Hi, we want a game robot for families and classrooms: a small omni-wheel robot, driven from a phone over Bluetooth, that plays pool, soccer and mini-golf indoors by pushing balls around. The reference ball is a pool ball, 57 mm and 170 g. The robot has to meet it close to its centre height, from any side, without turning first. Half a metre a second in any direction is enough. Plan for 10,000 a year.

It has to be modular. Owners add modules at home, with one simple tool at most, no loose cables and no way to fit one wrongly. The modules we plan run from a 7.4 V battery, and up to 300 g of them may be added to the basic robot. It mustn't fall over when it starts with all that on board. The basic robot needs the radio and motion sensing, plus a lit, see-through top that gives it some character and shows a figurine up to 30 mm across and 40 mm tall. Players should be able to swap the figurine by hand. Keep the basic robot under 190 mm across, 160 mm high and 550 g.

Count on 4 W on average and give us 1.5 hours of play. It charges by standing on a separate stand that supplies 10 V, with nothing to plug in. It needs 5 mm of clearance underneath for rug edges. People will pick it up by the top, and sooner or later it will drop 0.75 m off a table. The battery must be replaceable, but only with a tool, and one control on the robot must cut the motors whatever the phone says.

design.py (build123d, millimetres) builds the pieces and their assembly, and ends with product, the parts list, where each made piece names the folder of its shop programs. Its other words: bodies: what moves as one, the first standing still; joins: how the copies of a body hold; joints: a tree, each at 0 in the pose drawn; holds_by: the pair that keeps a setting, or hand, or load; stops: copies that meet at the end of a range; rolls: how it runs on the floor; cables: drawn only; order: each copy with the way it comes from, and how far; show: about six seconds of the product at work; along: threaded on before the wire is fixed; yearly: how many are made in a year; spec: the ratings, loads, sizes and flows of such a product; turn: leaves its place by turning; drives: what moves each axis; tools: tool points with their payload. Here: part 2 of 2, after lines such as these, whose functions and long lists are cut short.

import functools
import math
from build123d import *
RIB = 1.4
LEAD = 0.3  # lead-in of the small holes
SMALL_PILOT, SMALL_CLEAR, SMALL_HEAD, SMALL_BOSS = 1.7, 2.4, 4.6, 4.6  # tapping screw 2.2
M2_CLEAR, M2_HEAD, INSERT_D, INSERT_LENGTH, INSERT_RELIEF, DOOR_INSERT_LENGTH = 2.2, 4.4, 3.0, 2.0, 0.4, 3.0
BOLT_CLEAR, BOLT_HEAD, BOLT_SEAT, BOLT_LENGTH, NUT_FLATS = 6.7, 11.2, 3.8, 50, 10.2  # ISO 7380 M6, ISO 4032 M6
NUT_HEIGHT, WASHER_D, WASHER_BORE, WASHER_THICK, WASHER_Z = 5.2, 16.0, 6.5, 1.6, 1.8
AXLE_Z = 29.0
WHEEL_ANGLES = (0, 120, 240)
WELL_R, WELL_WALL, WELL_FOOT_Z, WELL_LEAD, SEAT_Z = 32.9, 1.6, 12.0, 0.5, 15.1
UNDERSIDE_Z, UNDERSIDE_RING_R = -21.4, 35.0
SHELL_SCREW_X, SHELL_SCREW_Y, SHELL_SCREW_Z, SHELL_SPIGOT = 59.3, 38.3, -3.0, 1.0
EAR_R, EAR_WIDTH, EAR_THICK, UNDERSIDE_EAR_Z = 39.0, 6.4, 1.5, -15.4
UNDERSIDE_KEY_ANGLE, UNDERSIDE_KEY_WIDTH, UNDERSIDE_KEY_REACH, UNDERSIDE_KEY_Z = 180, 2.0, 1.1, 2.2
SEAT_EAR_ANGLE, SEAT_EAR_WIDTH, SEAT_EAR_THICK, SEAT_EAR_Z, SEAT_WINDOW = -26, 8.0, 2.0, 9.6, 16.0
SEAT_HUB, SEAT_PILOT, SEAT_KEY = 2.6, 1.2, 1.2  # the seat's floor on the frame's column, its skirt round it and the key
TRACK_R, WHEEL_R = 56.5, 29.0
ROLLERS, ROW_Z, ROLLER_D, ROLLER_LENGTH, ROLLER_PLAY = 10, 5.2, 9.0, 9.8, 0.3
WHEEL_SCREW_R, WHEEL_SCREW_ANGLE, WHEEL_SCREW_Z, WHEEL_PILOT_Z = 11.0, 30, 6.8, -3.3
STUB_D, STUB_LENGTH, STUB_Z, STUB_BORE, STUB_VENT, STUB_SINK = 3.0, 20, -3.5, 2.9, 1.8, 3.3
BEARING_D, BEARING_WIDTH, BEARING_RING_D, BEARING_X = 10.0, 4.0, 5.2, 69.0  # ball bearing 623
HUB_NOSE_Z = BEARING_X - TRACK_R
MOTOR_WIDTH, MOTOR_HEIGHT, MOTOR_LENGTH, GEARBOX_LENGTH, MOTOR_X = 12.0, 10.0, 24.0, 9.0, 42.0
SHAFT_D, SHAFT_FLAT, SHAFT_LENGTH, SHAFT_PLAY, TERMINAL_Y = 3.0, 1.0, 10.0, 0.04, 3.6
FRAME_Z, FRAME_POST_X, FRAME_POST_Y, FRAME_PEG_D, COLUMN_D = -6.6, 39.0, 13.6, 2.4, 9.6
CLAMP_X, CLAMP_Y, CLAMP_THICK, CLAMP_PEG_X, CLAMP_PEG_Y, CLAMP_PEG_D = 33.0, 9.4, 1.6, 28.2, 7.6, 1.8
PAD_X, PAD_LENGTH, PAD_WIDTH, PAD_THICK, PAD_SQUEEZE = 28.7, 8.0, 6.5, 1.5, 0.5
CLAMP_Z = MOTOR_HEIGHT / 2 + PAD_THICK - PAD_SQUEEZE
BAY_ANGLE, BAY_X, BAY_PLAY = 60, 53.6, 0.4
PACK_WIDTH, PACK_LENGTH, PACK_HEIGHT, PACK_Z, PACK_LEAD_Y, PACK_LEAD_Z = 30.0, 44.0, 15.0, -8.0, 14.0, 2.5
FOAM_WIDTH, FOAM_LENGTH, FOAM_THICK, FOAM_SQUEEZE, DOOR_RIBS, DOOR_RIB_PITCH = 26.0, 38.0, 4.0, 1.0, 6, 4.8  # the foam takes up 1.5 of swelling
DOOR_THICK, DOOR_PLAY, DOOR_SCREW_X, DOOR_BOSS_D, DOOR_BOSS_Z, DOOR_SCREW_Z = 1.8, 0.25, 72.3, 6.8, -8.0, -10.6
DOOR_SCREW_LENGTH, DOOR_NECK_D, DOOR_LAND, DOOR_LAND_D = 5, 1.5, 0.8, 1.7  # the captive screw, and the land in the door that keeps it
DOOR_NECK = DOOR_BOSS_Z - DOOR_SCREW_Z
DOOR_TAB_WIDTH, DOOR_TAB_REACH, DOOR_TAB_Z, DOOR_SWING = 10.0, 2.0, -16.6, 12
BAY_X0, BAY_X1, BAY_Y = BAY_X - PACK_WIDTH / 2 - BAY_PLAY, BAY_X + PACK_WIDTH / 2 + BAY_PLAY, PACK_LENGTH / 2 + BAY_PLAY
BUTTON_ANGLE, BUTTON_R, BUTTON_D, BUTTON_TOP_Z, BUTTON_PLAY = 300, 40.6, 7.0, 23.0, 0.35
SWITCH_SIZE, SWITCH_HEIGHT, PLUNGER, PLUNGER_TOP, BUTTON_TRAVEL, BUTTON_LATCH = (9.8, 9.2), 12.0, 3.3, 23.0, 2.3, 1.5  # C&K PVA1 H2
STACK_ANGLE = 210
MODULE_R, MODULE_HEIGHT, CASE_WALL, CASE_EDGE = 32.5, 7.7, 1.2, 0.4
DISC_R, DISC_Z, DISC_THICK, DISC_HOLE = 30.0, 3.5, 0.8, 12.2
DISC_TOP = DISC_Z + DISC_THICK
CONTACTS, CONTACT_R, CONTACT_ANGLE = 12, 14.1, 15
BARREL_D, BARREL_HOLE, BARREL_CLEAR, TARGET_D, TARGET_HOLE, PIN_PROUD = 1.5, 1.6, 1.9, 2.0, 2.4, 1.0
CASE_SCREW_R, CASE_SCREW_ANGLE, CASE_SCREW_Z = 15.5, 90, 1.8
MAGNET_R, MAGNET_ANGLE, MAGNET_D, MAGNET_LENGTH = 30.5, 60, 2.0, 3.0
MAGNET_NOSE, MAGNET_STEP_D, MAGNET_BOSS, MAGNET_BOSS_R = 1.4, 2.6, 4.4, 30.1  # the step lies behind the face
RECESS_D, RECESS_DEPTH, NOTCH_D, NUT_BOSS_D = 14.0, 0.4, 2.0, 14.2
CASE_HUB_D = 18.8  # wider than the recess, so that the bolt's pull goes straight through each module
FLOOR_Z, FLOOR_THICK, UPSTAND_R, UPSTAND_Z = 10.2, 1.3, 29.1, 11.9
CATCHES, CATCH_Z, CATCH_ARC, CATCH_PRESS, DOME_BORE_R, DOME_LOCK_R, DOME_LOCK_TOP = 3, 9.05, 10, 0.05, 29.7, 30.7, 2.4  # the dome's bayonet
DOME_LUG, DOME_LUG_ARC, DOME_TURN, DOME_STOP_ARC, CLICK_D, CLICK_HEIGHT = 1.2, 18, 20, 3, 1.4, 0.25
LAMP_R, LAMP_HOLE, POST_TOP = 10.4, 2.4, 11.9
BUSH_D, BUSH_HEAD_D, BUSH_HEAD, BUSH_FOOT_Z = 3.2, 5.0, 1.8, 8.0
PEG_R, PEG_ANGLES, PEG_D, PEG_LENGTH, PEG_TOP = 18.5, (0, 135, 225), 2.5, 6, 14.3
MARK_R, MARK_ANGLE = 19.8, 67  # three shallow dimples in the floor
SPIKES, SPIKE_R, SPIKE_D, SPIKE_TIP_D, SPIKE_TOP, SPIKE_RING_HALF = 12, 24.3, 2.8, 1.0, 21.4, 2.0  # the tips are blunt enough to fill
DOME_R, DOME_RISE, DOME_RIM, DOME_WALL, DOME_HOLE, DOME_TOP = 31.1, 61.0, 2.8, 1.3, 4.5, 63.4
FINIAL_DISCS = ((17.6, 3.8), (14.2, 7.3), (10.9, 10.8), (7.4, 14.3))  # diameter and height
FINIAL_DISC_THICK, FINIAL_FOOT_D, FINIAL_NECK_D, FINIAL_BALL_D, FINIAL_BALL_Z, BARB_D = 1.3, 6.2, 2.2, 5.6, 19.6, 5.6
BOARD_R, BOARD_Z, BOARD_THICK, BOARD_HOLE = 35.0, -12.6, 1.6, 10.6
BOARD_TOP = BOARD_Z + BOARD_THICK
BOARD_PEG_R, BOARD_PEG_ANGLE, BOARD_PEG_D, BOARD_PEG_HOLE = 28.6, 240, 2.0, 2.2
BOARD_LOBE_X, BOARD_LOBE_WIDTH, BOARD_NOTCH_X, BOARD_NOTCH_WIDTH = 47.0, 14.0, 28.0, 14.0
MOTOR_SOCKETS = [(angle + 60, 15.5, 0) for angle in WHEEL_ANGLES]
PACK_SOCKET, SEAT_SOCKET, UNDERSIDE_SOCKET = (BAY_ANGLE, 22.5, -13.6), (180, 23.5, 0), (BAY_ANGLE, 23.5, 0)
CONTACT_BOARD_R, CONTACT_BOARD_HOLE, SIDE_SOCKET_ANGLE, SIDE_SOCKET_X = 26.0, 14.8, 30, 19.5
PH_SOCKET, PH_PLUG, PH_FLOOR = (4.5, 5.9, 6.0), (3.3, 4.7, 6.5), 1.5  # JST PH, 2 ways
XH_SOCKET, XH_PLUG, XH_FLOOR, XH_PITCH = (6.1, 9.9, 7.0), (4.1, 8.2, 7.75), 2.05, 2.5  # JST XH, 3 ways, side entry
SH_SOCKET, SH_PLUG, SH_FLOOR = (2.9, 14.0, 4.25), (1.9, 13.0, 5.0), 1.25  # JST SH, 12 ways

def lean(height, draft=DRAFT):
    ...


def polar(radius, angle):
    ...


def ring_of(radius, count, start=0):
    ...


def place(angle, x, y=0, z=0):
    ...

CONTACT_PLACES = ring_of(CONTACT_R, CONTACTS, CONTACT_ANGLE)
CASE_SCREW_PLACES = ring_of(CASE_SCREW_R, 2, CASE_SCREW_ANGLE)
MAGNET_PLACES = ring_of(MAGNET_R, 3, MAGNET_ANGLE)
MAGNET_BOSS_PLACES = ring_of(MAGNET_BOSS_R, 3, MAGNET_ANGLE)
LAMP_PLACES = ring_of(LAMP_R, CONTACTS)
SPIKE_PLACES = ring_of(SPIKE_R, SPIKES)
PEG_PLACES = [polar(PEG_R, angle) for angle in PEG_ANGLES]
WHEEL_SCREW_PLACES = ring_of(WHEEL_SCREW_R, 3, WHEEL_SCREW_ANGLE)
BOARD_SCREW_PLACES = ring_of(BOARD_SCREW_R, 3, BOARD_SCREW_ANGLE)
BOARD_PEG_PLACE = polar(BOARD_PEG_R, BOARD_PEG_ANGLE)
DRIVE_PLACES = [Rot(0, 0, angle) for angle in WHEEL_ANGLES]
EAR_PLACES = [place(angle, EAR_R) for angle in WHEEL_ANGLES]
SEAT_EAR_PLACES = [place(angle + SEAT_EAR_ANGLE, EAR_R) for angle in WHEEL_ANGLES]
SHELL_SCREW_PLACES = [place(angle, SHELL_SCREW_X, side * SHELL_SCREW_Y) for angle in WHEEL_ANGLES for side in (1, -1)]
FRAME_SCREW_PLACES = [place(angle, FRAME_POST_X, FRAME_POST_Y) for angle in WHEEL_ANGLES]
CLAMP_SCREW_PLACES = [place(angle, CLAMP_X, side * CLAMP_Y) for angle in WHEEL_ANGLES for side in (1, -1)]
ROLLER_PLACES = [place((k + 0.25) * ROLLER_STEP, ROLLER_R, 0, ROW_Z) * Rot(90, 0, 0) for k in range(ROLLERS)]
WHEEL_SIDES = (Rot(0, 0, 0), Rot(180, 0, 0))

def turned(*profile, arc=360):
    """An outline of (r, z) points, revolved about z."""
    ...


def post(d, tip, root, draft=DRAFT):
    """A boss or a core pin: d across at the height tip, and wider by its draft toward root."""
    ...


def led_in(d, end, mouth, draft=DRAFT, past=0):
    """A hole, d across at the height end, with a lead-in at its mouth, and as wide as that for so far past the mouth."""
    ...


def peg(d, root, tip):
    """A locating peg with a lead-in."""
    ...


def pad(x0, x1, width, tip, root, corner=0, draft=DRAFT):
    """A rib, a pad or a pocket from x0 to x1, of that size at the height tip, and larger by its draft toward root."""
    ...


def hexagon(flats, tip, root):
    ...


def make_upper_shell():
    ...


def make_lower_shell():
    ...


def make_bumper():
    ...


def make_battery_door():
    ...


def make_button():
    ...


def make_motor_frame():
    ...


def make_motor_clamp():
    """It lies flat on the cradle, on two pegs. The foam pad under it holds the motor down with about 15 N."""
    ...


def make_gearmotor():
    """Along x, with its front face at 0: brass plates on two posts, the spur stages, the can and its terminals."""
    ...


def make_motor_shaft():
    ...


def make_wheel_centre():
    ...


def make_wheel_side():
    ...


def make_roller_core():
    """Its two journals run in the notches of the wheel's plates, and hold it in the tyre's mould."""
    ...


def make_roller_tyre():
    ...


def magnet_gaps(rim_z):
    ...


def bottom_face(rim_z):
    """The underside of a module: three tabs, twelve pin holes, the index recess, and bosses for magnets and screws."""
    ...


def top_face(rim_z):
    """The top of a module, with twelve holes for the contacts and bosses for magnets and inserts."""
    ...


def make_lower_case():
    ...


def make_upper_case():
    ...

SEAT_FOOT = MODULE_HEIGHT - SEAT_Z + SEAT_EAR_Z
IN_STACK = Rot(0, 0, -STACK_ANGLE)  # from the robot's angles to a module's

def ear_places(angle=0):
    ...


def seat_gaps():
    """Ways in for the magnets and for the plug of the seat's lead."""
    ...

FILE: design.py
@functools.cache
def make_module_seat():
    hub_z = DISC_TOP - SEAT_HUB
    with BuildPart() as seat:
        add(top_face(SEAT_FOOT))
        add(seat_gaps(), mode=Mode.SUBTRACT)
        # The hub stands on the motor frame's column, with a skirt round it and a slot for its key; the ears lie on the frame's posts
        add(post(NUT_BOSS_D, hub_z - SEAT_PILOT, DISC_TOP))
        add(led_in(COLUMN_D + 0.2, hub_z, hub_z - SEAT_PILOT), mode=Mode.SUBTRACT)
        add(pad(0, CASE_HUB_D / 2, SEAT_KEY + 0.2, hub_z, hub_z - SEAT_PILOT, draft=10).moved(IN_STACK), mode=Mode.SUBTRACT)
        add(post(BOLT_CLEAR, DISC_TOP, 0), mode=Mode.SUBTRACT)
        with Locations(*ear_places(SEAT_EAR_ANGLE)):
            add(pad(MODULE_R - 1.2, EAR_R, SEAT_EAR_WIDTH, SEAT_FOOT + SEAT_EAR_THICK, SEAT_FOOT))
            with Locations((EAR_R, 0)):
                add(post(SEAT_EAR_WIDTH - 0.2, SEAT_FOOT + SEAT_EAR_THICK, SEAT_FOOT))
                add(post(SMALL_CLEAR, SEAT_FOOT, SEAT_FOOT + SEAT_EAR_THICK), mode=Mode.SUBTRACT)
    return seat.part


UNDERSIDE_RIM = UNDERSIDE_EAR_Z - UNDERSIDE_Z + EAR_THICK


@functools.cache
def make_underside_plate():
    ear_z, column_z, board_z = UNDERSIDE_RIM - EAR_THICK, FRAME_Z - UNDERSIDE_Z, BOARD_Z - UNDERSIDE_Z
    with BuildPart() as plate:
        add(bottom_face(UNDERSIDE_RIM))
        add(magnet_gaps(UNDERSIDE_RIM), mode=Mode.SUBTRACT)
        with Locations(*CASE_SCREW_PLACES):
            add(led_in(INSERT_D, DISC_Z - INSERT_LENGTH - INSERT_RELIEF, DISC_Z, 0), mode=Mode.SUBTRACT)
            add(post(M2_CLEAR, 0, DISC_Z), mode=Mode.SUBTRACT)
        # The column takes the stack bolt's head and carries its pull on to the motor frame
        add(post(NUT_BOSS_D - 0.3, BOLT_SEAT + 1.8, CASE_WALL))
        add(post(COLUMN_D, column_z, CASE_WALL, 0.5))
        add(post(BOLT_HEAD, BOLT_SEAT, 0), mode=Mode.SUBTRACT)
        add(post(BOLT_CLEAR, column_z, 0, 0.5), mode=Mode.SUBTRACT)
        # Posts and a peg for the base board, and a key and ears for the lower shell
        with Locations(IN_STACK):
            add(pad(MODULE_R - 0.8, MODULE_R + UNDERSIDE_KEY_REACH, UNDERSIDE_KEY_WIDTH, UNDERSIDE_KEY_Z, UNDERSIDE_RIM).moved(Rot(0, 0, UNDERSIDE_KEY_ANGLE)))
            with Locations(BOARD_PEG_PLACE):
                add(post(BOARD_PEG_D + 0.8, board_z, CASE_WALL, 0.5))
                add(peg(BOARD_PEG_D, board_z, board_z + BOARD_THICK + 0.6))
            with Locations(*BOARD_SCREW_PLACES):
                add(post(SMALL_BOSS - 0.2, board_z, CASE_WALL, 0.5))
                add(post(SMALL_PILOT - 0.05, CASE_WALL + 0.6, board_z, 0.5), mode=Mode.SUBTRACT)
        with Locations(*ear_places()):
            add(pad(MODULE_R - 0.8, EAR_R + EAR_WIDTH / 2, EAR_WIDTH, ear_z, UNDERSIDE_RIM, 0.8))
            with Locations((EAR_R, 0)):
                add(post(SMALL_BOSS, ear_z + 5.6, UNDERSIDE_RIM))
                add(post(SMALL_PILOT, ear_z, ear_z + 5.6, 0.5), mode=Mode.SUBTRACT)
    return plate.part


def peg_holes():
    """Each has a shoulder for the peg to stop on, and is open below to let the air and spare glue out."""
    seat, r = PEG_TOP - PEG_LENGTH, PEG_D / 2 + 0.05
    hole = turned((0, MODULE_HEIGHT), (r - 0.35, MODULE_HEIGHT), (r - 0.3, seat), (r, seat), (r, FLOOR_Z - 0.3), (r + 0.15, FLOOR_Z), (0, FLOOR_Z))
    return [hole.moved(Pos(*at)) for at in PEG_PLACES]


@functools.cache
def make_dome_floor():
    ceiling = FLOOR_Z - FLOOR_THICK
    with BuildPart() as floor:
        add(turned((0, ceiling), (UPSTAND_R - RIB - 0.1, ceiling), (UPSTAND_R - RIB, MODULE_HEIGHT), (UPSTAND_R, MODULE_HEIGHT), (UPSTAND_R, CATCH_Z),
                   (UPSTAND_R - 0.1, UPSTAND_Z), (UPSTAND_R - RIB + 0.1, UPSTAND_Z), (UPSTAND_R - RIB - 0.1, FLOOR_Z), (0, FLOOR_Z)))
        # Three catches for the dome's bayonet, flat below, so that a lift can't spread its rim over them
        crest = DOME_LOCK_R + CATCH_PRESS
        with PolarLocations(0, CATCHES, start_angle=CASE_SCREW_ANGLE):
            add(turned((UPSTAND_R - 0.7, CATCH_Z), (crest, CATCH_Z), (crest - 0.02, CATCH_Z + 0.8), (UPSTAND_R - 0.2, CATCH_Z + 2.1), (UPSTAND_R - 0.7, CATCH_Z + 2.1), arc=CATCH_ARC))
        # The hub sits in the index recess and keeps the nut in; bosses for the bushes and the pegs
        add(post(RECESS_D - 0.3, MODULE_HEIGHT - RECESS_DEPTH, ceiling))
        with Locations((RECESS_D / 2 + 0.3, 0)):
            add(post(NOTCH_D - 0.3, MODULE_HEIGHT - RECESS_DEPTH, ceiling))
        add(post(BOLT_CLEAR, FLOOR_Z, DISC_TOP), mode=Mode.SUBTRACT)
        add(hexagon(NUT_FLATS, ceiling, DISC_TOP), mode=Mode.SUBTRACT)
        with Locations(*CASE_SCREW_PLACES):
            add(post(BUSH_D + 2.3, MODULE_HEIGHT, ceiling))
            add(led_in(BUSH_D - 0.03, MODULE_HEIGHT, FLOOR_Z, 0), mode=Mode.SUBTRACT)
        with Locations(*PEG_PLACES):
            add(post(PEG_D + 2.6, MODULE_HEIGHT, ceiling))
        add(peg_holes(), mode=Mode.SUBTRACT)
        for places, d in ((CONTACT_PLACES, BARREL_CLEAR), (LAMP_PLACES, LAMP_HOLE), (SPIKE_PLACES, SPIKE_D + 0.2)):
            with Locations(*places):
                add(led_in(d, FLOOR_Z, ceiling), mode=Mode.SUBTRACT)
        with Locations(*ring_of(MARK_R, 3, MARK_ANGLE)):
            add(post(LAMP_HOLE, FLOOR_Z - 0.3, FLOOR_Z), mode=Mode.SUBTRACT)
    return floor.part


@functools.cache
def make_spike_ring():
    top = FLOOR_Z - FLOOR_THICK
    with BuildPart() as spike:
        add(turned((0, top), (SPIKE_D / 2, top), (SPIKE_D / 2 - 0.05, FLOOR_Z), (SPIKE_TIP_D / 2, SPIKE_TOP), (0, SPIKE_TOP)))
        fillet(spike.edges().filter_by(GeomType.CIRCLE).sort_by(Axis.Z)[-1], 0.3)
    with BuildPart() as ring:
        add(turned((SPIKE_R - SPIKE_RING_HALF, MODULE_HEIGHT), (SPIKE_R + SPIKE_RING_HALF, MODULE_HEIGHT),
                   (SPIKE_R + SPIKE_RING_HALF - 0.05, top), (SPIKE_R - SPIKE_RING_HALF + 0.05, top)))
        with Locations(*SPIKE_PLACES):
            add(spike.part)
    return ring.part


def dome_outline(r, rise, start):
    """Points of a quarter ellipse, from the height start up to the finial's hole."""
    first, last = math.asin((start - DOME_RIM) / rise), math.acos(DOME_HOLE / 2 / r)
    return [(r * math.cos(t), DOME_RIM + rise * math.sin(t)) for t in (first + (last - first) * k / 14 for k in range(15))]


@functools.cache
def make_dome():
    bore, lock, lock_top = DOME_BORE_R, DOME_LOCK_R, DOME_LOCK_TOP
    outer, inner = dome_outline(DOME_R, DOME_RISE, DOME_RIM + 2), dome_outline(bore, DOME_RISE - DOME_WALL, DOME_RIM + 2)
    with BuildPart() as dome:
        with BuildSketch(Plane.XZ):
            with BuildLine():
                Spline(*outer)
                Spline(*inner)
                Line(outer[-1], inner[-1])
                Polyline(inner[0], (bore, lock_top + 1), (lock, lock_top), (lock + lean(lock_top), 0),
                         (MODULE_R, 0), (MODULE_R - lean(DOME_RIM), DOME_RIM - 0.8))
                TangentArc((MODULE_R - lean(DOME_RIM), DOME_RIM - 0.8), (MODULE_R - 0.6, DOME_RIM), tangent=(-lean(1), 1))
                RadiusArc((MODULE_R - 0.6, DOME_RIM), outer[0], 3)
            make_face()
        revolve(axis=Axis.Z)
        split(bisect_by=Plane.XY.offset(DOME_TOP), keep=Keep.BOTTOM)
        # Three lugs turn in under the floor's catches; each has a stop at one end and a rib to click past at the other
        with PolarLocations(0, CATCHES, start_angle=CASE_SCREW_ANGLE):
            add(turned((bore + LEAD, 0), (lock + 0.5, 0), (lock + 0.5, DOME_LUG), (bore, DOME_LUG), (bore, LEAD), arc=DOME_LUG_ARC))
            add(turned((bore + 0.2, DOME_LUG / 2), (lock + 0.5, DOME_LUG / 2), (lock + 0.5, lock_top + 0.2), (bore + 0.2, lock_top + 1),
                       arc=DOME_STOP_ARC).moved(Rot(0, 0, CATCH_ARC / 2 + 2)))
            add(post(CLICK_D, DOME_LUG / 2, lock_top + 0.35).moved(place(-CATCH_ARC / 2 - 1.5, lock + CLICK_D / 2 - CLICK_HEIGHT)))
    return dome.part


@functools.cache
def make_finial():
    barb_z = DOME_RIM + (DOME_RISE - DOME_WALL) * math.sqrt(1 - (BARB_D / 2 / DOME_BORE_R) ** 2) - DOME_TOP
    with BuildPart() as finial:
        with BuildSketch(Plane.XZ):
            Polygon((0, barb_z - 1.4), (DOME_HOLE / 2 - 0.3, barb_z - 1.4), (BARB_D / 2, barb_z - 0.4), (BARB_D / 2, barb_z), (DOME_HOLE / 2 - 0.05, barb_z),
                    (DOME_HOLE / 2 - 0.05, 0), (FINIAL_FOOT_D / 2, 0), (FINIAL_FOOT_D / 2, FINIAL_DISCS[0][1] - 1),
                    (FINIAL_NECK_D / 2, FINIAL_BALL_Z - 2), (0, FINIAL_BALL_Z - 2), align=None)
            for d, z in FINIAL_DISCS:
                with Locations((0, z)):
                    SlotOverall(d, FINIAL_DISC_THICK)
            with Locations((0, FINIAL_BALL_Z)):
                Circle(FINIAL_BALL_D / 2)
            split(bisect_by=Plane.YZ)
        revolve(axis=Axis.Z)
    return finial.part


# ---------------------------------------------------------------- boards

@functools.cache
def make_module_board():
    with BuildPart() as board:
        with BuildSketch():
            Circle(DISC_R)
            Circle(DISC_HOLE / 2, mode=Mode.SUBTRACT)
            for places, d in ((MAGNET_BOSS_PLACES, MAGNET_BOSS + 0.4), (CONTACT_PLACES, BARREL_HOLE), (CASE_SCREW_PLACES, M2_CLEAR)):
                with Locations(*places):
                    Circle(d / 2, mode=Mode.SUBTRACT)
        extrude(amount=DISC_THICK)
    return board.part


def make_processor_board():
    return make_module_board()


def make_lamp_board():
    return make_module_board()


@functools.cache
def make_contact_board():
    with BuildPart() as board:
        with BuildSketch():
            Circle(CONTACT_BOARD_R)
            Circle(CONTACT_BOARD_HOLE / 2, mode=Mode.SUBTRACT)
            for places, d in ((CONTACT_PLACES, BARREL_HOLE), (CASE_SCREW_PLACES, M2_CLEAR)):
                with Locations(*places):
                    Circle(d / 2, mode=Mode.SUBTRACT)
        extrude(amount=DISC_THICK)
    return board.part


@functools.cache
def make_base_board():
    with BuildPart() as board:
        with BuildSketch() as outline:
            Circle(BOARD_R)
            with Locations(place(BUTTON_ANGLE, BOARD_LOBE_X - 10)):
                RectangleRounded(20, BOARD_LOBE_WIDTH, 2)
            fillet(outline.vertices().sort_by_distance(polar(BOARD_R, BUTTON_ANGLE))[:2], 2)
            with Locations(place(BAY_ANGLE, BOARD_NOTCH_X + 10)):
                RectangleRounded(20, BOARD_NOTCH_WIDTH, 2, mode=Mode.SUBTRACT)
            Circle(BOARD_HOLE / 2, mode=Mode.SUBTRACT)
            with Locations(*BOARD_SCREW_PLACES):
                Circle(SMALL_CLEAR / 2, mode=Mode.SUBTRACT)
            with Locations(BOARD_PEG_PLACE):
                Circle(BOARD_PEG_HOLE / 2, mode=Mode.SUBTRACT)
        extrude(amount=BOARD_THICK)
    return board.part


# ---------------------------------------------------------------- bought parts

def cross_screw(d, length, head_d, head_height, point, point_d):
    with BuildPart() as screw:
        add(turned((0, -length), (point_d / 2, -length), (d / 2, point - length), (d / 2, 0), (head_d / 2, 0), (head_d / 2, 0.5 * head_height),
                   (0.42 * head_d, 0.82 * head_height), (0.3 * head_d, head_height), (0, head_height)))
        with Locations(Pos(0, 0, head_height), Pos(0, 0, head_height) * Rot(0, 0, 90)):
            Box(0.55 * head_d, 0.13 * head_d, 1.1 * head_height, mode=Mode.SUBTRACT)
    return screw.part


def make_small_screw(length):
    return cross_screw(2.2, length, 4.2, 1.8, 1.75, 0.4)


def make_shell_screw():
    return cross_screw(2.9, 9.5, 5.5, 2.4, 2.3, 0.6)


def make_m2_screw(length):
    return cross_screw(2, length, 4, 1.6, 0.25, 1.5)


def make_door_screw():
    with BuildPart() as screw:
        add(make_m2_screw(DOOR_SCREW_LENGTH))
        add(make_ring(DOOR_NECK_D, M2_CLEAR, -DOOR_NECK, 0), mode=Mode.SUBTRACT)
    return screw.part


def make_stack_bolt():
    with BuildPart() as bolt:
        add(turned((0, -BOLT_LENGTH), (2.4, -BOLT_LENGTH), (3, 0.6 - BOLT_LENGTH), (3, 0), (5.25, 0), (5.25, 0.5), (4.75, 1.3), (3.7, 2.5), (2.3, 3.3), (0, 3.3)))
        with BuildSketch(Plane.XY.offset(3.3)):
            RegularPolygon(2, 6, major_radius=False)
        extrude(amount=-2, mode=Mode.SUBTRACT)
    return bolt.part


def make_stack_nut():
    with BuildPart() as nut:
        with BuildSketch():
            RegularPolygon(5, 6, major_radius=False, rotation=30)
        extrude(amount=NUT_HEIGHT)
        add(turned((3, 0), (5, 0), (5.8, 0.6), (5.8, NUT_HEIGHT - 0.6), (5, NUT_HEIGHT), (3, NUT_HEIGHT)), mode=Mode.INTERSECT)
    return nut.part


def make_rod(d, length):
    """A dowel pin."""
    with BuildPart() as rod:
        Cylinder(d / 2, length, align=(Align.CENTER, Align.CENTER, Align.MIN))
        chamfer(rod.edges().filter_by(GeomType.CIRCLE), d / 10)
    return rod.part


def make_magnet():
    nose, wide = MAGNET_D / 2, MAGNET_STEP_D / 2
    return turned((0, 0), (nose - 0.2, 0), (nose, 0.2), (nose, MAGNET_NOSE), (wide, MAGNET_NOSE), (wide, MAGNET_LENGTH), (0, MAGNET_LENGTH))


def make_ring(bore, d, z0, z1):
    """An insert, a washer or a ring of a bearing."""
    return turned((bore / 2, z0), (d / 2, z0), (d / 2, z1), (bore / 2, z1))


def make_threaded_bush():
    top = FLOOR_Z + BUSH_HEAD
    return turned((1, BUSH_FOOT_Z), (BUSH_D / 2, BUSH_FOOT_Z), (BUSH_D / 2, FLOOR_Z), (BUSH_HEAD_D / 2, FLOOR_Z), (BUSH_HEAD_D / 2, top), (1.3, top), (1, top - 0.3))


def make_spring_pin(tip_z, top_z, top_d):
    """Its plunger ends at tip_z, its shoulder stands on the board, and its fixed end reaches top_z."""
    return turned((0, tip_z), (0.3, tip_z), (0.5, tip_z + 0.25), (0.5, 0.4), (BARREL_D / 2, 0.4), (BARREL_D / 2, DISC_TOP), (TARGET_D / 2, DISC_TOP),
                  (TARGET_D / 2, DISC_TOP + 0.6), (top_d / 2, DISC_TOP + 0.7), (top_d / 2, top_z), (0, top_z))


def make_contact_post():
    return turned((0, DISC_Z - 0.8), (BARREL_D / 2, DISC_Z - 0.8), (BARREL_D / 2, DISC_TOP), (TARGET_D / 2, DISC_TOP), (TARGET_D / 2, MODULE_HEIGHT), (0, MODULE_HEIGHT))


STANDING = (Align.CENTER, Align.CENTER, Align.MIN)


def make_plug(size):
    with BuildPart() as plug:
        Box(*size, align=STANDING)
        with Locations((size[0] / 2, 0)):  # key
            Box(0.6, 1.2, size[2], align=STANDING)
        with Locations((0, 0, size[2] - 1)):  # grip
            Box(size[0] + 0.8, size[1] + 1, 1, align=STANDING)
    return plug.part


def plug_seat(size):
    """A little narrower than its plug, which it holds by friction."""
    return make_plug((size[0], size[1] - 0.04, size[2]))


def make_socket(size, plug, floor):
    with BuildPart() as socket:
        Box(*size, align=STANDING)
        with Locations((0, 0, floor)):
            add(plug_seat(plug), mode=Mode.SUBTRACT)
    return socket.part


def make_battery():
    with BuildPart() as pack:
        Box(PACK_WIDTH, PACK_LENGTH, PACK_HEIGHT, align=STANDING)
        fillet(pack.edges(), 1.5)
    return pack.part


def make_foam_pad(*size):
    with BuildPart() as foam:
        Box(*size, align=STANDING)
    return foam.part


def make_switch_body():
    with BuildPart() as switch:
        Box(*SWITCH_SIZE, SWITCH_HEIGHT, align=STANDING)
        with Locations((0, 0, SWITCH_HEIGHT - 7 - BUTTON_TRAVEL)):
            Box(PLUNGER + 0.1, PLUNGER + 0.1, SWITCH_HEIGHT, align=STANDING, mode=Mode.SUBTRACT)
    return switch.part


def make_switch_plunger():
    with BuildPart() as plunger:
        with Locations((0, 0, SWITCH_HEIGHT - 7)):
            Box(PLUNGER, PLUNGER, PLUNGER_TOP - SWITCH_HEIGHT + 7, align=STANDING)
        chamfer(plunger.edges().group_by(Axis.Z)[-1], 0.3)
    return plunger.part


# ---------------------------------------------------------------- places in the robot

BASE = Pos(0, 0, AXLE_Z)
BAY, LOOP = BASE * Rot(0, 0, BAY_ANGLE), BASE * Rot(0, 0, SEAT_SOCKET[0])
OVER = Rot(180, 0, 0)
WHEELS = [BASE * place(angle, TRACK_R) * Rot(0, 90, 0) for angle in WHEEL_ANGLES]
PLATES = [wheel * side for wheel in WHEELS for side in WHEEL_SIDES]
ROLLER_SEATS = [plate * at for plate in PLATES for at in ROLLER_PLACES]
UNDERSIDE, SEAT, DISC, DOME_MODULE = [BASE * place(STACK_ANGLE, 0, 0, z) for z in (UNDERSIDE_Z, SEAT_Z - MODULE_HEIGHT, SEAT_Z, SEAT_Z + MODULE_HEIGHT)]
CONTACT_BOARDS = [UNDERSIDE * Pos(0, 0, DISC_Z) * Rot(0, 0, 180), SEAT * Pos(0, 0, DISC_TOP) * OVER]
SIDE_SOCKETS = [board * place(SIDE_SOCKET_ANGLE, SIDE_SOCKET_X, 0, DISC_THICK + SH_SOCKET[0] / 2) * Rot(0, 90, 0) * Rot(0, 0, 180) for board in CONTACT_BOARDS]
LINK_SOCKETS = [BASE * place(*at, BOARD_TOP) for at in (UNDERSIDE_SOCKET, SEAT_SOCKET)]
DRIVE_SOCKETS = [BASE * place(*at, BOARD_TOP) for at in MOTOR_SOCKETS]
SUPPLY_SOCKET = BASE * place(*PACK_SOCKET, BOARD_TOP + XH_SOCKET[0] / 2) * Rot(0, 90, 0) * Rot(0, 0, 180)
SWITCH = BASE * place(BUTTON_ANGLE, BUTTON_R, 0, BOARD_TOP)

if __name__ == "__main__":
    small_screw, drive_screw, shell_screw = make_small_screw(6.5), make_small_screw(9.5), make_shell_screw()
    case_screw, dome_screw, board_screw = make_m2_screw(5), make_m2_screw(10), make_m2_screw(3)
    stub, figurine_peg, magnet, motor_pad = make_rod(STUB_D, STUB_LENGTH), make_rod(PEG_D, PEG_LENGTH), make_magnet(), make_foam_pad(PAD_LENGTH, PAD_WIDTH, PAD_THICK)
    inner_ring, outer_ring = make_ring(STUB_D, BEARING_RING_D, 0, BEARING_WIDTH), make_ring(BEARING_RING_D + 0.5, BEARING_D, 0, BEARING_WIDTH)
    insert, door_insert = make_ring(2, INSERT_D, -INSERT_LENGTH, 0), make_ring(2, INSERT_D, -DOOR_INSERT_LENGTH, 0)
    bush, contact_post = make_threaded_bush(), make_contact_post()
    module_pin, dome_pin = make_spring_pin(0, MODULE_HEIGHT, TARGET_D), make_spring_pin(0, POST_TOP, BARREL_HOLE)
    charging_pin = make_spring_pin(-PIN_PROUD, DISC_TOP + 1, BARREL_HOLE)
    motor_socket, motor_plug = make_socket(PH_SOCKET, PH_PLUG, PH_FLOOR), make_plug(PH_PLUG)
    battery_socket, battery_plug = make_socket(XH_SOCKET, XH_PLUG, XH_FLOOR), make_plug(XH_PLUG)
    link_socket, link_plug = make_socket(SH_SOCKET, SH_PLUG, SH_FLOOR), make_plug(SH_PLUG)
    assembly = Compound(children=[
        BASE * make_lower_shell(),  # Lower shell-1
        BASE * make_upper_shell(),  # Upper shell-1
        BASE * make_bumper(),  # Bumper-1
        *[BASE * at * Pos(0, 0, SHELL_SCREW_Z) * OVER * shell_screw for at in SHELL_SCREW_PLACES],  # Shell screw
        BASE * make_motor_frame(),  # Motor frame-1
        *[BASE * at * Pos(0, 0, -MOTOR_HEIGHT / 2) * drive_screw for at in FRAME_SCREW_PLACES],  # Frame screw
        *[BASE * place(angle, MOTOR_X) * make_gearmotor() for angle in WHEEL_ANGLES],  # Gearmotor
        *[wheel * Pos(0, 0, MOTOR_X - TRACK_R) * make_motor_shaft() for wheel in WHEELS],  # Motor shaft
        *[BASE * place(angle, PAD_X, 0, MOTOR_HEIGHT / 2) * motor_pad for angle in WHEEL_ANGLES],  # Motor pad
        *[BASE * place(angle, CLAMP_X, 0, CLAMP_Z) * make_motor_clamp() for angle in WHEEL_ANGLES],  # Motor clamp
        *[BASE * at * Pos(0, 0, CLAMP_Z + CLAMP_THICK) * drive_screw for at in CLAMP_SCREW_PLACES],  # Clamp screw
        *[wheel * make_wheel_centre() for wheel in WHEELS],  # Wheel centre plate
        *[plate * make_wheel_side() for plate in PLATES],  # Wheel side plate
        *[plate * Pos(*at, WHEEL_SCREW_Z) * drive_screw for plate in PLATES for at in WHEEL_SCREW_PLACES],  # Wheel screw
        *[at * make_roller_tyre() for at in ROLLER_SEATS],  # Roller tyre
        *[at * make_roller_core() for at in ROLLER_SEATS],  # Roller core
        *[wheel * Pos(0, 0, STUB_Z) * stub for wheel in WHEELS],  # Stub axle
        *[wheel * Pos(0, 0, HUB_NOSE_Z) * inner_ring for wheel in WHEELS],  # Bearing inner ring
        *[wheel * Pos(0, 0, HUB_NOSE_Z) * outer_ring for wheel in WHEELS],  # Bearing outer ring
        BASE * Pos(0, 0, BOARD_Z) * make_base_board(),  # Base board-1
        *[BASE * Pos(*at, BOARD_TOP) * small_screw for at in BOARD_SCREW_PLACES],  # Base board screw
        SWITCH * make_switch_body(),  # Power switch-1

        SWITCH * make_switch_plunger(),  # Switch plunger-1
        BASE * place(BUTTON_ANGLE, BUTTON_R) * make_button(),  # Button-1
        *[at * motor_socket for at in DRIVE_SOCKETS],  # Motor socket
        *[at * Pos(0, 0, PH_FLOOR) * motor_plug for at in DRIVE_SOCKETS],  # Motor plug
        SUPPLY_SOCKET * battery_socket,  # Battery socket-1
        SUPPLY_SOCKET * Pos(0, 0, XH_FLOOR) * battery_plug,  # Battery plug-1
        *[at * link_socket for at in LINK_SOCKETS],  # Link socket
        *[at * link_socket for at in SIDE_SOCKETS],  # Side socket
        *[at * Pos(0, 0, SH_FLOOR) * link_plug for at in LINK_SOCKETS + SIDE_SOCKETS],  # Link plug
        BASE * place(BAY_ANGLE, BAY_X, 0, PACK_Z) * make_battery(),  # Battery-1
        BAY * Pos(BAY_X, 0, PACK_Z - FOAM_THICK) * make_foam_pad(FOAM_WIDTH, FOAM_LENGTH, FOAM_THICK),  # Foam pad-1
        BAY * make_battery_door(),  # Battery door-1
        BASE * place(BAY_ANGLE, DOOR_SCREW_X, 0, DOOR_SCREW_Z) * OVER * make_door_screw(),  # Door screw-1
        UNDERSIDE * make_underside_plate(),  # Underside plate-1
        *[BASE * at * Pos(0, 0, UNDERSIDE_EAR_Z - RIB) * OVER * small_screw for at in EAR_PLACES],  # Underside screw
        SEAT * make_module_seat(),  # Module seat-1
        *[BASE * at * Pos(0, 0, SEAT_EAR_Z + SEAT_EAR_THICK) * drive_screw for at in SEAT_EAR_PLACES],  # Seat screw
        *[at * make_contact_board() for at in CONTACT_BOARDS],  # Contact board
        *[board * Pos(*at, DISC_THICK) * board_screw for board in CONTACT_BOARDS for at in CASE_SCREW_PLACES],  # Contact board screw
        *[UNDERSIDE * Pos(*at) * charging_pin for at in CONTACT_PLACES],  # Charging pin
        *[SEAT * Pos(*at) * contact_post for at in CONTACT_PLACES],  # Contact post
        *[UNDERSIDE * Pos(*at, DISC_Z) * insert for at in CASE_SCREW_PLACES],  # Insert
        *[module * Pos(*at, DISC_TOP) * OVER * insert for module in (SEAT, DISC) for at in CASE_SCREW_PLACES],  # Insert
        BASE * place(BAY_ANGLE, DOOR_SCREW_X, 0, DOOR_BOSS_Z) * OVER * door_insert,  # Door insert-1
        *[module * Pos(*at) * magnet for module in (UNDERSIDE, DISC, DOME_MODULE) for at in MAGNET_PLACES],  # Magnet
        *[module * Pos(*at, MODULE_HEIGHT) * OVER * magnet for module in (SEAT, DISC, DOME_MODULE) for at in MAGNET_PLACES],  # Magnet
        *[module * make_lower_case() for module in (DISC, DOME_MODULE)],  # Module lower case
        *[module * make_upper_case() for module in (DISC, DOME_MODULE)],  # Module upper case
        DISC * Pos(0, 0, DISC_Z) * make_processor_board(),  # Processor board-1
        *[DISC * Pos(*at) * module_pin for at in CONTACT_PLACES],  # Module pin
        *[DISC * Pos(*at, CASE_SCREW_Z) * OVER * case_screw for at in CASE_SCREW_PLACES],  # Case screw
        DOME_MODULE * Pos(0, 0, DISC_Z) * make_lamp_board(),  # Lamp board-1
        *[DOME_MODULE * Pos(*at) * dome_pin for at in CONTACT_PLACES],  # Dome pin
        *[DOME_MODULE * Pos(*at, CASE_SCREW_Z) * OVER * dome_screw for at in CASE_SCREW_PLACES],  # Dome screw
        DOME_MODULE * make_dome_floor(),  # Dome floor-1
        *[DOME_MODULE * Pos(*at) * bush for at in CASE_SCREW_PLACES],  # Threaded bush
        *[DOME_MODULE * Pos(*at, PEG_TOP - PEG_LENGTH) * figurine_peg for at in PEG_PLACES],  # Figurine peg
        DOME_MODULE * make_spike_ring(),  # Spike ring-1
        DOME_MODULE * Pos(0, 0, MODULE_HEIGHT) * make_dome(),  # Dome-1
        DOME_MODULE * Pos(0, 0, MODULE_HEIGHT + DOME_TOP) * make_finial(),  # Finial-1
        DOME_MODULE * Pos(0, 0, WASHER_Z) * make_ring(WASHER_BORE, WASHER_D, 0, WASHER_THICK),  # Stack washer-1
        DOME_MODULE * Pos(0, 0, WASHER_Z + WASHER_THICK) * make_stack_nut(),  # Stack nut-1
        UNDERSIDE * Pos(0, 0, BOLT_SEAT) * OVER * make_stack_bolt(),  # Stack bolt-1
    ])


def copies(name, count, first=1):
    return [f"{name}-{k}" for k in range(first, first + count)]


def point(at, *xyz):
    return [round(v, 3) for v in (at * Pos(*(xyz or (0, 0, 0)))).position]


def way(at, *xyz):
    return [round(v, 5) for v in (at * Pos(*(xyz or (0, 0, 1)))).position - at.position]


def made(folder, material, finish):
    return {"folder": folder, "material": material, "finish": finish}


def unit(name, material, finish, grams):
    return {"bought": name, "material": material, "finish": finish, "grams": grams}


def put(names, come_from=None, travel=30):
    return {"put": [names] if isinstance(names, str) else names, **({"from": come_from, "travel": travel} if come_from else {})}


def wire(d, finish, *stations):
    """Each station is a place, a point in it and the wire's direction there."""
    return {"d": d, "finish": finish, "through": [["base", point(at, *xyz), way(at, *heading)] for at, xyz, heading in stations]}


def motor_lead(k, side, finish):
    motor, socket, rear = BASE * DRIVE_PLACES[k], DRIVE_SOCKETS[k], MOTOR_X - MOTOR_LENGTH - 1.6
    return wire(0.9, finish, (motor, (rear, side * TERMINAL_Y, 0.5), (0, 0, 1)), (motor, (rear - 2, side * TERMINAL_Y + 4.5, 5.5 + side), (-0.5, 1, 0)),
                (socket, (0, -side, PH_FLOOR + PH_PLUG[2] + 3.5), (0, 0, -1)), (socket, (0, -side, PH_FLOOR + PH_PLUG[2]), (0, 0, -1)))


def battery_lead(k, finish):
    """It lies along the bay's window, and lets the pack come out before it is unplugged."""
    y, z, x = PACK_SOCKET[2] - k * XH_PITCH, PACK_LEAD_Z + 1.5 * k, BAY_X - PACK_WIDTH / 2
    return wire(1.1, finish, (BAY, (x, PACK_LEAD_Y, z), (-1, 0, 0)), (BAY, (x - 4, PACK_LEAD_Y - 4, z), (0, -1, 0)), (BAY, (x - 2.5, PACK_SOCKET[2] + 6.5, z), (0, -1, 0)),
                (BAY, (x - 2.5, y, PACK_LEAD_Z - 6.5), DOWN), (SUPPLY_SOCKET, (0, k * XH_PITCH, XH_FLOOR + XH_PLUG[2]), DOWN))


def link_lead(angle, *stations):
    """Twelve cores side by side at the plugs' pitch of 1 mm."""
    shifts = [Pos(*polar(k - (CONTACTS - 1) / 2, angle + 90)) for k in range(CONTACTS)]
    return [wire(0.7, "grey plastic", *[(shift * at, xyz, heading) for at, xyz, heading in stations]) for shift in shifts]


UP, DOWN, LINK_TOP = [0, 0, 1], [0, 0, -1], SH_FLOOR + SH_PLUG[2]
MOTOR_NAME = "N20 DC gear motor 6 V 100:1, 220 rpm, stall 0.094 N m at 0.67 A"
SWITCH_NAME = "latching push switch C&K PVA1 EE H2, 32 V 0.1 A, with return spring"
BLACK, MATT = "#141414 plastic", "#262626 plastic"
PER_WHEEL = 2 * ROLLERS
SHOW_RUN = 400


def floor_rollers(run):
    """Wheels 2 and 3 stand askew to the run: each of their rollers takes its share of what lies along the axle."""
    return {f"roller {n + 1}": round(math.degrees(run * math.sin(math.radians(WHEEL_ANGLES[n // PER_WHEEL])) / (ROLLER_D / 2) / PER_WHEEL) * (1 if n // ROLLERS % 2 else -1))
            for n in range(PER_WHEEL, len(ROLLER_SEATS))}


def wheel_steps(k):
    """Each side takes its ten rollers and is closed, then the wheel slides on its motor."""
    steps = [put(f"Wheel centre plate-{k + 1}")]
    for n in (2 * k, 2 * k + 1):
        for r in range(n * ROLLERS + 1, (n + 1) * ROLLERS + 1):
            # The tyre is moulded round its core, not pushed on
            steps += [{"group": f"roller {r}", "steps": [put(f"Roller core-{r}"), put(f"Roller tyre-{r}", way(ROLLER_SEATS[r - 1]), 12)]},
                      put(f"@roller {r}", way(PLATES[n]), 12)]
        steps += [put(f"Wheel side plate-{n + 1}", way(PLATES[n]), 12), put(copies("Wheel screw", 3, 3 * n + 1), way(PLATES[n]), 12)]
    return [*steps, put(f"Stub axle-{k + 1}", way(WHEELS[k]), STUB_LENGTH), put([f"Bearing inner ring-{k + 1}", f"Bearing outer ring-{k + 1}"], way(WHEELS[k]), 6),
            put([f"Gearmotor-{k + 1}", f"Motor shaft-{k + 1}"], way(WHEELS[k], 0, 0, -1), 12)]


def contact_board_steps(k, pins, pin_side):
    return [put(f"Contact board-{k}"), put(copies(pins, CONTACTS), pin_side, 10), put(f"Side socket-{k}", way(CONTACT_BOARDS[k - 1]), 6)]


product = {
    "name": "Modular omni-wheel game robot",
    "yearly": 10000,
    "pieces": {
        "Upper shell": made("upper_shell", "ABS", BLACK),
        "Lower shell": made("lower_shell", "ABS", BLACK),
        "Bumper": made("bumper", "TPU", "#2b2b2b rubber"),
        "Battery door": made("battery_door", "ABS", BLACK),
        "Button": made("button", "ABS", MATT),
        "Motor frame": made("motor_frame", "ABS", MATT),
        "Motor clamp": made("motor_clamp", "ABS", MATT),
        "Wheel centre plate": made("wheel_centre", "PA6", MATT),
        "Wheel side plate": made("wheel_side", "PA6", MATT),
        "Roller core": made("roller_core", "acetal (POM)", "#e4e4e8 plastic"),
        "Roller tyre": made("roller_tyre", "TPE", "#e4e4e8 plastic"),
        "Module seat": made("module_seat", "ABS", BLACK),
        "Underside plate": made("underside_plate", "ABS", BLACK),
        "Module lower case": made("lower_case", "PC", "clear"),
        "Module upper case": made("upper_case", "PC", "clear"),
        "Dome floor": made("dome_floor", "ABS", "#303032 plastic"),
        "Spike ring": made("spike_ring", "ABS", BLACK),
        "Dome": made("dome", "PC", "clear"),
        "Finial": made("finial", "TPU", BLACK),
        "Base board": made("base_board", "FR4", "#1e8c28 plastic"),
        "Contact board": made("contact_board", "FR4", "#1e8c28 plastic"),
        "Processor board": made("processor_board", "FR4", "#1e8c28 plastic"),
        "Lamp board": made("lamp_board", "FR4", "#1e8c28 plastic"),
        "Gearmotor": unit(MOTOR_NAME, "steel", "brass", 9),
        "Motor shaft": unit(MOTOR_NAME, "steel", "steel", 0.6),
        # The pack is two cells of 7.3 x 30 x 40, with their protection board across one end.
        "Battery": unit("lithium polymer battery pack 2S 7.4 V 850 mAh 3 A, 44 x 30 x 15, with protection, balancing, 10k thermistor and three-core lead", "lithium polymer", "#2a5fae plastic", 42),
        "Foam pad": unit("self-adhesive soft foam pad 38 x 26 x 4", "foam", "black rubber", 0.2),
        "Motor pad": unit("self-adhesive firm microcellular foam pad 8 x 6.5 x 1.5", "foam", "black rubber", 0.03),
        "Power switch": unit(SWITCH_NAME, "PA6", "grey plastic", 1),
        "Switch plunger": unit(SWITCH_NAME, "acetal (POM)", "blue plastic", 0.2),
        "Motor socket": unit("JST PH socket B2B-PH, 2 ways, 2 A", "PA6", "white plastic", 0.2),
        "Motor plug": unit("JST PH plug PHR-2, keyed, 2 A", "PA6", "white plastic", 0.1),
        "Battery socket": unit("JST XH socket S3B-XH-A, 3 ways, 3 A", "PA6", "white plastic", 0.4),
        "Battery plug": unit("JST XH plug XHP-3, keyed, 3 A", "PA6", "white plastic", 0.2),
        "Link socket": unit("JST SH socket BM12B-SRSS, 12 ways, 1 A", "PA6", "#e8dfc8 plastic", 0.3),
        "Side socket": unit("JST SH socket SM12B-SRSS, 12 ways, 1 A", "PA6", "#e8dfc8 plastic", 0.3),
        "Link plug": unit("JST SH plug SHR-12V, keyed, 1 A", "PA6", "white plastic", 0.2),
        "Module pin": unit("spring-loaded contact pin 1.5 x 8.7 with target end, 1.4 mm stroke, 0.25 N at 1 mm, 2 A", "brass", "copper", 0.1),
        "Dome pin": unit("spring-loaded contact pin 1.5 x 12.9 with target end, 1.4 mm stroke, 0.25 N at 1 mm, 2 A", "brass", "copper", 0.15),
        "Charging pin": unit("spring-loaded contact pin 1.5 x 6.3, 1.4 mm stroke, 0.25 N at 1 mm, 2 A", "brass", "copper", 0.07),
        "Contact post": unit("target contact for spring pins 2 x 5, 2 A", "brass", "copper", 0.1),
        "Threaded bush": {**unit("knurled flanged press-in threaded bush M2 x 4", "stainless steel", "stainless steel", 0.4),
                          "threads": [{"male": False, "d": 2, "pitch": 0.4, "from": [0, 0, BUSH_FOOT_Z], "to": [0, 0, FLOOR_Z + BUSH_HEAD]}]},
        "Bearing inner ring": {"bought": "BEARING 623"},
        "Bearing outer ring": {"bought": "BEARING 623"},
        "Stub axle": {"bought": "ISO2338 3x20"},
        "Figurine peg": {"bought": "ISO2338 2.5x6"},
        "Magnet": unit("stepped neodymium magnet 2.6 / 2 x 3, nickel-plated", "steel", "chrome", 0.1),
        "Insert": {"bought": "INSERT M2x2"},
        "Door insert": {"bought": "INSERT M2x3"},
        "Stack washer": unit("wide stainless steel washer for M6, 6.5 x 16 x 1.6", "stainless steel", "stainless steel", 2.1),
        "Shell screw": {"bought": "TAPPING 2.9x9.5"},
        **{f"{use} screw": {"bought": "TAPPING 2.2x9.5"} for use in ("Frame", "Clamp", "Wheel", "Seat")},
        **{f"{use} screw": {"bought": "TAPPING 2.2x6.5"} for use in ("Base board", "Underside")},
        "Contact board screw": {"bought": "ISO7045 M2x3"},
        "Case screw": {"bought": "ISO7045 M2x5"},
        "Door screw": {**unit("captive pan-head screw M2 x 5, cross recess, shank relieved to 1.5", "steel", "zinc steel", 0.2),
                       "threads": [{"male": True, "d": 2, "pitch": 0.4, "from": [0, 0, -DOOR_NECK], "to": [0, 0, -DOOR_SCREW_LENGTH]}]},
        "Dome screw": {"bought": "ISO7045 M2x10"},
        # Nylon: it stretches enough to stay tight at a pull that the mouldings bear, and leaves the compass and the radio undisturbed.
        "Stack bolt": {**unit("nylon button-head socket screw M6 x 50", "PA6", "white plastic", 1.8),
                       "threads": [{"male": True, "d": 6, "pitch": 1, "from": [0, 0, 0], "to": [0, 0, -BOLT_LENGTH]}]},
        "Stack nut": {**unit("nylon hexagon nut M6", "PA6", "white plastic", 0.35),
                      "threads": [{"male": False, "d": 6, "pitch": 1, "from": [0, 0, 0], "to": [0, 0, NUT_HEIGHT]}]},
    },
    "bodies": {
        "base": ["Lower shell-1"],
        **{f"wheel {k + 1}": [*[f"{name}-{k + 1}" for name in ("Wheel centre plate", "Motor shaft", "Stub axle", "Bearing inner ring")],
                              *copies("Wheel side plate", 2, 2 * k + 1), *copies("Wheel screw", 6, 6 * k + 1)] for k in range(3)},
        **{f"roller {n + 1}": [f"Roller core-{n + 1}", f"Roller tyre-{n + 1}"] for n in range(len(ROLLER_SEATS))},
        "bumper": ["Bumper-1"],
        "button": ["Button-1", "Switch plunger-1"],
    },
    "joins": [
        # The motor shaft's flat carries the torque in a sliding fit, and the outer bearing keeps the wheel on.
        *[[f"Wheel centre plate-{k}", f"Stub axle-{k}", "press"] for k in (1, 2, 3)],
        *[[f"Bearing inner ring-{k}", f"Stub axle-{k}", "press"] for k in (1, 2, 3)],
        *[[f"Roller tyre-{n + 1}", f"Roller core-{n + 1}", "overmould"] for n in range(len(ROLLER_SEATS))],
        ["Button-1", "Switch plunger-1", "press"],
        *[[part, "Base board-1", "solder"] for part in ("Power switch-1", "Battery socket-1", *copies("Motor socket", 3), *copies("Link socket", 2))],
        *[[part, board, "solder"] for board, parts in (("Contact board-1", ["Side socket-1", *copies("Charging pin", CONTACTS)]),
                                                       ("Contact board-2", ["Side socket-2", *copies("Contact post", CONTACTS)]),
                                                       ("Processor board-1", copies("Module pin", CONTACTS)), ("Lamp board-1", copies("Dome pin", CONTACTS))) for part in parts],
        # Plugs are held by their friction locks and come out by hand
        *[[plug, socket, "press"] for plug, socket in zip(copies("Motor plug", 3) + ["Battery plug-1"] + copies("Link plug", 4),
                                                          [*copies("Motor socket", 3), "Battery socket-1", *copies("Link socket", 2), *copies("Side socket", 2)])],
        # The inserts are knurled and set hot
        *[[f"Insert-{n + 1}", ("Underside plate-1", "Module seat-1", "Module upper case-1")[n // 2], "press"] for n in range(6)],
        ["Door insert-1", "Lower shell-1", "press"],
        # A magnet's step keeps it in, and epoxy keeps it up to the face. Three pairs of magnets (4 N) only seat a module against its twelve pins (3 N); the bolt holds the stack.
        *[[f"Magnet-{n + 1}", ("Underside plate-1", "Module lower case-1", "Module lower case-2", "Module seat-1", "Module upper case-1", "Module upper case-2")[n // 3], "glue"] for n in range(18)],
        *[[bush, "Dome floor-1", "press"] for bush in copies("Threaded bush", 2)],
        *[[peg, "Dome floor-1", "glue"] for peg in copies("Figurine peg", 3)],
        ["Dome-1", "Dome floor-1", "snap"],
        ["Foam pad-1", "Battery-1", "glue"],
        *[[f"Motor pad-{k}", f"Gearmotor-{k}", "glue"] for k in (1, 2, 3)],
        ["Finial-1", "Dome-1", "snap"],
    ],
    "joints": [
        *[{"name": f"wheel {k + 1}", "type": "hinge", "on": "base", "moves": f"wheel {k + 1}", "at": point(at), "axis": way(at)} for k, at in enumerate(WHEELS)],
        *[{"name": f"roller {n + 1}", "type": "hinge", "on": f"wheel {n // PER_WHEEL + 1}", "moves": f"roller {n + 1}", "at": point(at), "axis": way(at)} for n, at in enumerate(ROLLER_SEATS)],
        {"name": "bumper", "type": "hinge", "on": "base", "moves": "bumper", "at": point(BASE), "axis": UP},
        {"name": "button", "type": "slide", "on": "base", "moves": "button", "at": point(SWITCH, 0, 0, SWITCH_HEIGHT), "axis": DOWN, "range": [0, BUTTON_TRAVEL],
         "holds_by": ["Switch plunger-1", "Power switch-1"]},
    ],
    # The button's upper stop is inside the switch; its flange only keeps it from being pulled out.
    "stops": [{"joint": "button", "at": BUTTON_TRAVEL, "between": ["Switch plunger-1", "Power switch-1"]}],
    "drives": [{"joint": f"wheel {k}", "by": [f"Gearmotor-{k}", f"Motor shaft-{k}"], "rated": 0.025, "peak": 0.094, "speed": 1320, "brake": False} for k in (1, 2, 3)],
    "rolls": {"along": [0, 1, 0], "wheels": [[f"wheel {k + 1}", *copies("Roller tyre", PER_WHEEL, PER_WHEEL * k + 1)] for k in range(3)]},
    "tools": [{"on": "Module seat-1", "at": point(DISC), "payload_kg": 0.3}],
    # Rails. VM: 7.4 V from the pack through an XH plug (3 A), fuse F1 (2.6 A) and Q1, which the button's switch turns on; 2.0 A with three motors stalled.
    #   VBUS: 7.4 V, 0.5 A from VM through F2 to the stack. +3V3: 0.1 A from U1 for the drive controller; each module makes its own from VBUS.
    #   CHARGE: 10 V, 0.3 A from the stand, which is sold apart, through the underside pins, the short twelve-way lead and D1 to the charger U6 (BQ24004).
    #   U6 senses the pack itself, ends at 8.40 V, and charges only from 0 to 45 C by the pack's thermistor, on the third core of its lead.
    # Motors 1 to 3 hang on the bridges U3 to U5 (DRV8231A, pulsed down to 6 V), each by a red and a black lead with a PH plug (2 A). A bridge limits its motor
    #   to 0.67 A and reports the current to the controller U2, which allows more than the rated torque for 1 s, makes up for the speed lost under load, and ramps at 2.5 m/s2.
    #   Should U2 fail, a resettable fuse in each motor's line (F3 to F5, 0.25 A) trips in a stall.
    #   A bridge brakes by shorting its motor, but nothing holds a wheel without power; there are no encoders. The button is the stop: it cuts VM.
    # The long twelve-way lead takes VBUS and the logic lines to the seat, and the spring pins pass them on to the processor, the inertial unit and the lamps.
    #   Each logic line reaches its chips through 1 k, with a diode to the clamped 3.3 V rail, so that a coin across the open contacts does no harm.
    "cables": [
        *[motor_lead(k, side, finish) for k in range(3) for side, finish in ((1, "red plastic"), (-1, "black plastic"))],
        *[battery_lead(k, finish) for k, finish in ((-1, "white plastic"), (0, "black plastic"), (1, "red plastic"))],
        *link_lead(BAY_ANGLE, (SIDE_SOCKETS[0], (0, 0, LINK_TOP), UP), (BAY, (30.2, 0, BOARD_TOP), UP),
                   (BAY, (27, 0, -0.5), (-1, 0, 0)), (LINK_SOCKETS[0], (0, 0, LINK_TOP), DOWN)),
        # The seat's lead has a short loop, so that its plug can be drawn out through the gap in the seat's wall.
        *link_lead(SEAT_SOCKET[0], (SIDE_SOCKETS[1], (0, 0, LINK_TOP), UP), (LOOP, (33, 0, 9), (1, 0, -0.1)), (LOOP, (38, 0, 4), DOWN),
                   (LOOP, (33, 0, -1), (-1, 0, 0)), (LOOP, (27, 0, -1), (-1, 0, 0)), (LINK_SOCKETS[1], (0, 0, LINK_TOP), DOWN)),
    ],
    "order": [
        put("Lower shell-1"),
        put("Door insert-1", DOWN, 15),
        {"group": "underside", "steps": [
            put("Underside plate-1"), put(copies("Insert", 2), UP, 10), put(copies("Magnet", 3), UP, 10),
            {"group": "charging contacts", "steps": [*contact_board_steps(1, "Charging pin", UP), put("Link plug-3", way(SIDE_SOCKETS[0]), 6)]},
            put("@charging contacts", UP, 20), put(copies("Contact board screw", 2), UP, 15),
            {"group": "base board", "steps": [put("Base board-1"), put(["Battery socket-1", *copies("Motor socket", 3), *copies("Link socket", 2)], UP, 10),
                                              put(["Power switch-1", "Switch plunger-1"], UP, 10)]},
            put("@base board", UP, 15), put(copies("Base board screw", 3), UP, 15), put("Link plug-1", UP, 10)]},
        put("@underside", UP, 30),
        put(copies("Underside screw", 3), DOWN, 15),
        {"group": "drives", "steps": [
            put("Motor frame-1"),
            *[step for k in range(3) for step in ({"group": f"drive {k + 1}", "steps": wheel_steps(k)}, put(f"@drive {k + 1}", UP, 40))],
            put(copies("Motor pad", 3), UP, 10), put(copies("Motor clamp", 3), UP, 15), put(copies("Clamp screw", 6), UP, 15)]},
        put("@drives", UP, 60),
        put(copies("Frame screw", 3), UP, 20),
        put([*copies("Motor plug", 3), "Link plug-2"], UP, 20),
        {"group": "seat", "steps": [put("Module seat-1"), put(copies("Insert", 2, 3), DOWN, 10), put(copies("Magnet", 3, 10), DOWN, 10),
                                    {"group": "seat contacts", "steps": contact_board_steps(2, "Contact post", UP)}, put("@seat contacts", DOWN, 15),
                                    put(copies("Contact board screw", 2, 3), DOWN, 15)]},
        put("@seat", UP, 25),
        put(copies("Seat screw", 3), UP, 20),
        put("Link plug-4", way(SIDE_SOCKETS[1]), 16),
        put("Button-1", UP, 10),
        put("Bumper-1", UP, 40),
        put("Upper shell-1", UP, 40),
        put(copies("Shell screw", 6), DOWN, 25),
        {"put": ["Battery plug-1"], "path": [way(SUPPLY_SOCKET, 0, 0, 18), [0, 0, -20]]},
        {"group": "battery", "steps": [put("Battery-1"), put("Foam pad-1", DOWN, 5)]},
        put("@battery", DOWN, 35),
        {"put": ["Battery door-1"], "turn": {"at": point(BAY, BAY_X0, 0, DOOR_TAB_Z), "axis": way(BAY, 0, 1, 0), "angle": DOOR_SWING},
         "path": [way(BAY * Rot(0, DOOR_SWING, 0), DOOR_TAB_REACH + 1, 0, 0), [0, 0, -20]]},
        put("Door screw-1", DOWN, 15),
        {"group": "processor module", "steps": [
            put("Module upper case-1"), put(copies("Insert", 2, 5), DOWN, 10), put(copies("Magnet", 3, 13), DOWN, 10),
            {"group": "processor", "steps": [put("Processor board-1"), put(copies("Module pin", CONTACTS), UP, 10)]}, put("@processor", DOWN, 15),
            {"group": "processor case", "steps": [put("Module lower case-1"), put(copies("Magnet", 3, 4), UP, 10)]}, put("@processor case", DOWN, 15),
            put(copies("Case screw", 2), DOWN, 12)]},
        put("@processor module", UP, 25),
        {"group": "dome module", "steps": [
            put("Module upper case-2"), put(copies("Magnet", 3, 16), DOWN, 10), put("Stack nut-1", UP, 10),
            {"group": "dome floor", "steps": [put("Dome floor-1"), put(copies("Threaded bush", 2) + copies("Figurine peg", 3), UP, 12), put("Spike ring-1", DOWN, 20)]},
            put("@dome floor", UP, 10),
            {"group": "lamps", "steps": [put("Lamp board-1"), put(copies("Dome pin", CONTACTS), UP, 10)]}, put("@lamps", DOWN, 15),
            {"group": "lamp case", "steps": [put("Module lower case-2"), put([*copies("Magnet", 3, 7), "Stack washer-1"], UP, 10)]}, put("@lamp case", DOWN, 15),
            put(copies("Dome screw", 2), DOWN, 15),
            {"put": ["Dome-1"], "turn": {"at": point(DOME_MODULE), "axis": UP, "angle": DOME_TURN}, "path": [[0, 0, 20]]},
            put("Finial-1", UP, 8)]},
        put("@dome module", UP, 20),
        put("Stack bolt-1", DOWN, 60),  # 0.2 N m with a 4 mm key, about 170 N, and the hubs bear five times that; further modules come with a longer bolt
    ],
    "show": [
        {"move": {"button": BUTTON_TRAVEL}, "seconds": 0.3},
        {"move": {"button": BUTTON_LATCH}, "light": True, "seconds": 0.3},
        {"move": {"roll": SHOW_RUN, **floor_rollers(SHOW_RUN)}, "seconds": 2},
        {"move": {"bumper": 120}, "seconds": 1},  # it has no drive: a glancing ball turns it
        {"move": {"roll": 0, **floor_rollers(0)}, "seconds": 2},
        {"move": {"button": BUTTON_TRAVEL}, "seconds": 0.3},
        {"move": {"button": 0}, "light": False, "seconds": 0.3},
    ],
    "spec": {"size": [170, 170, 145], "grams": 465, "volts": 7.4, "watts": 4, "run_hours": 1.5},
}
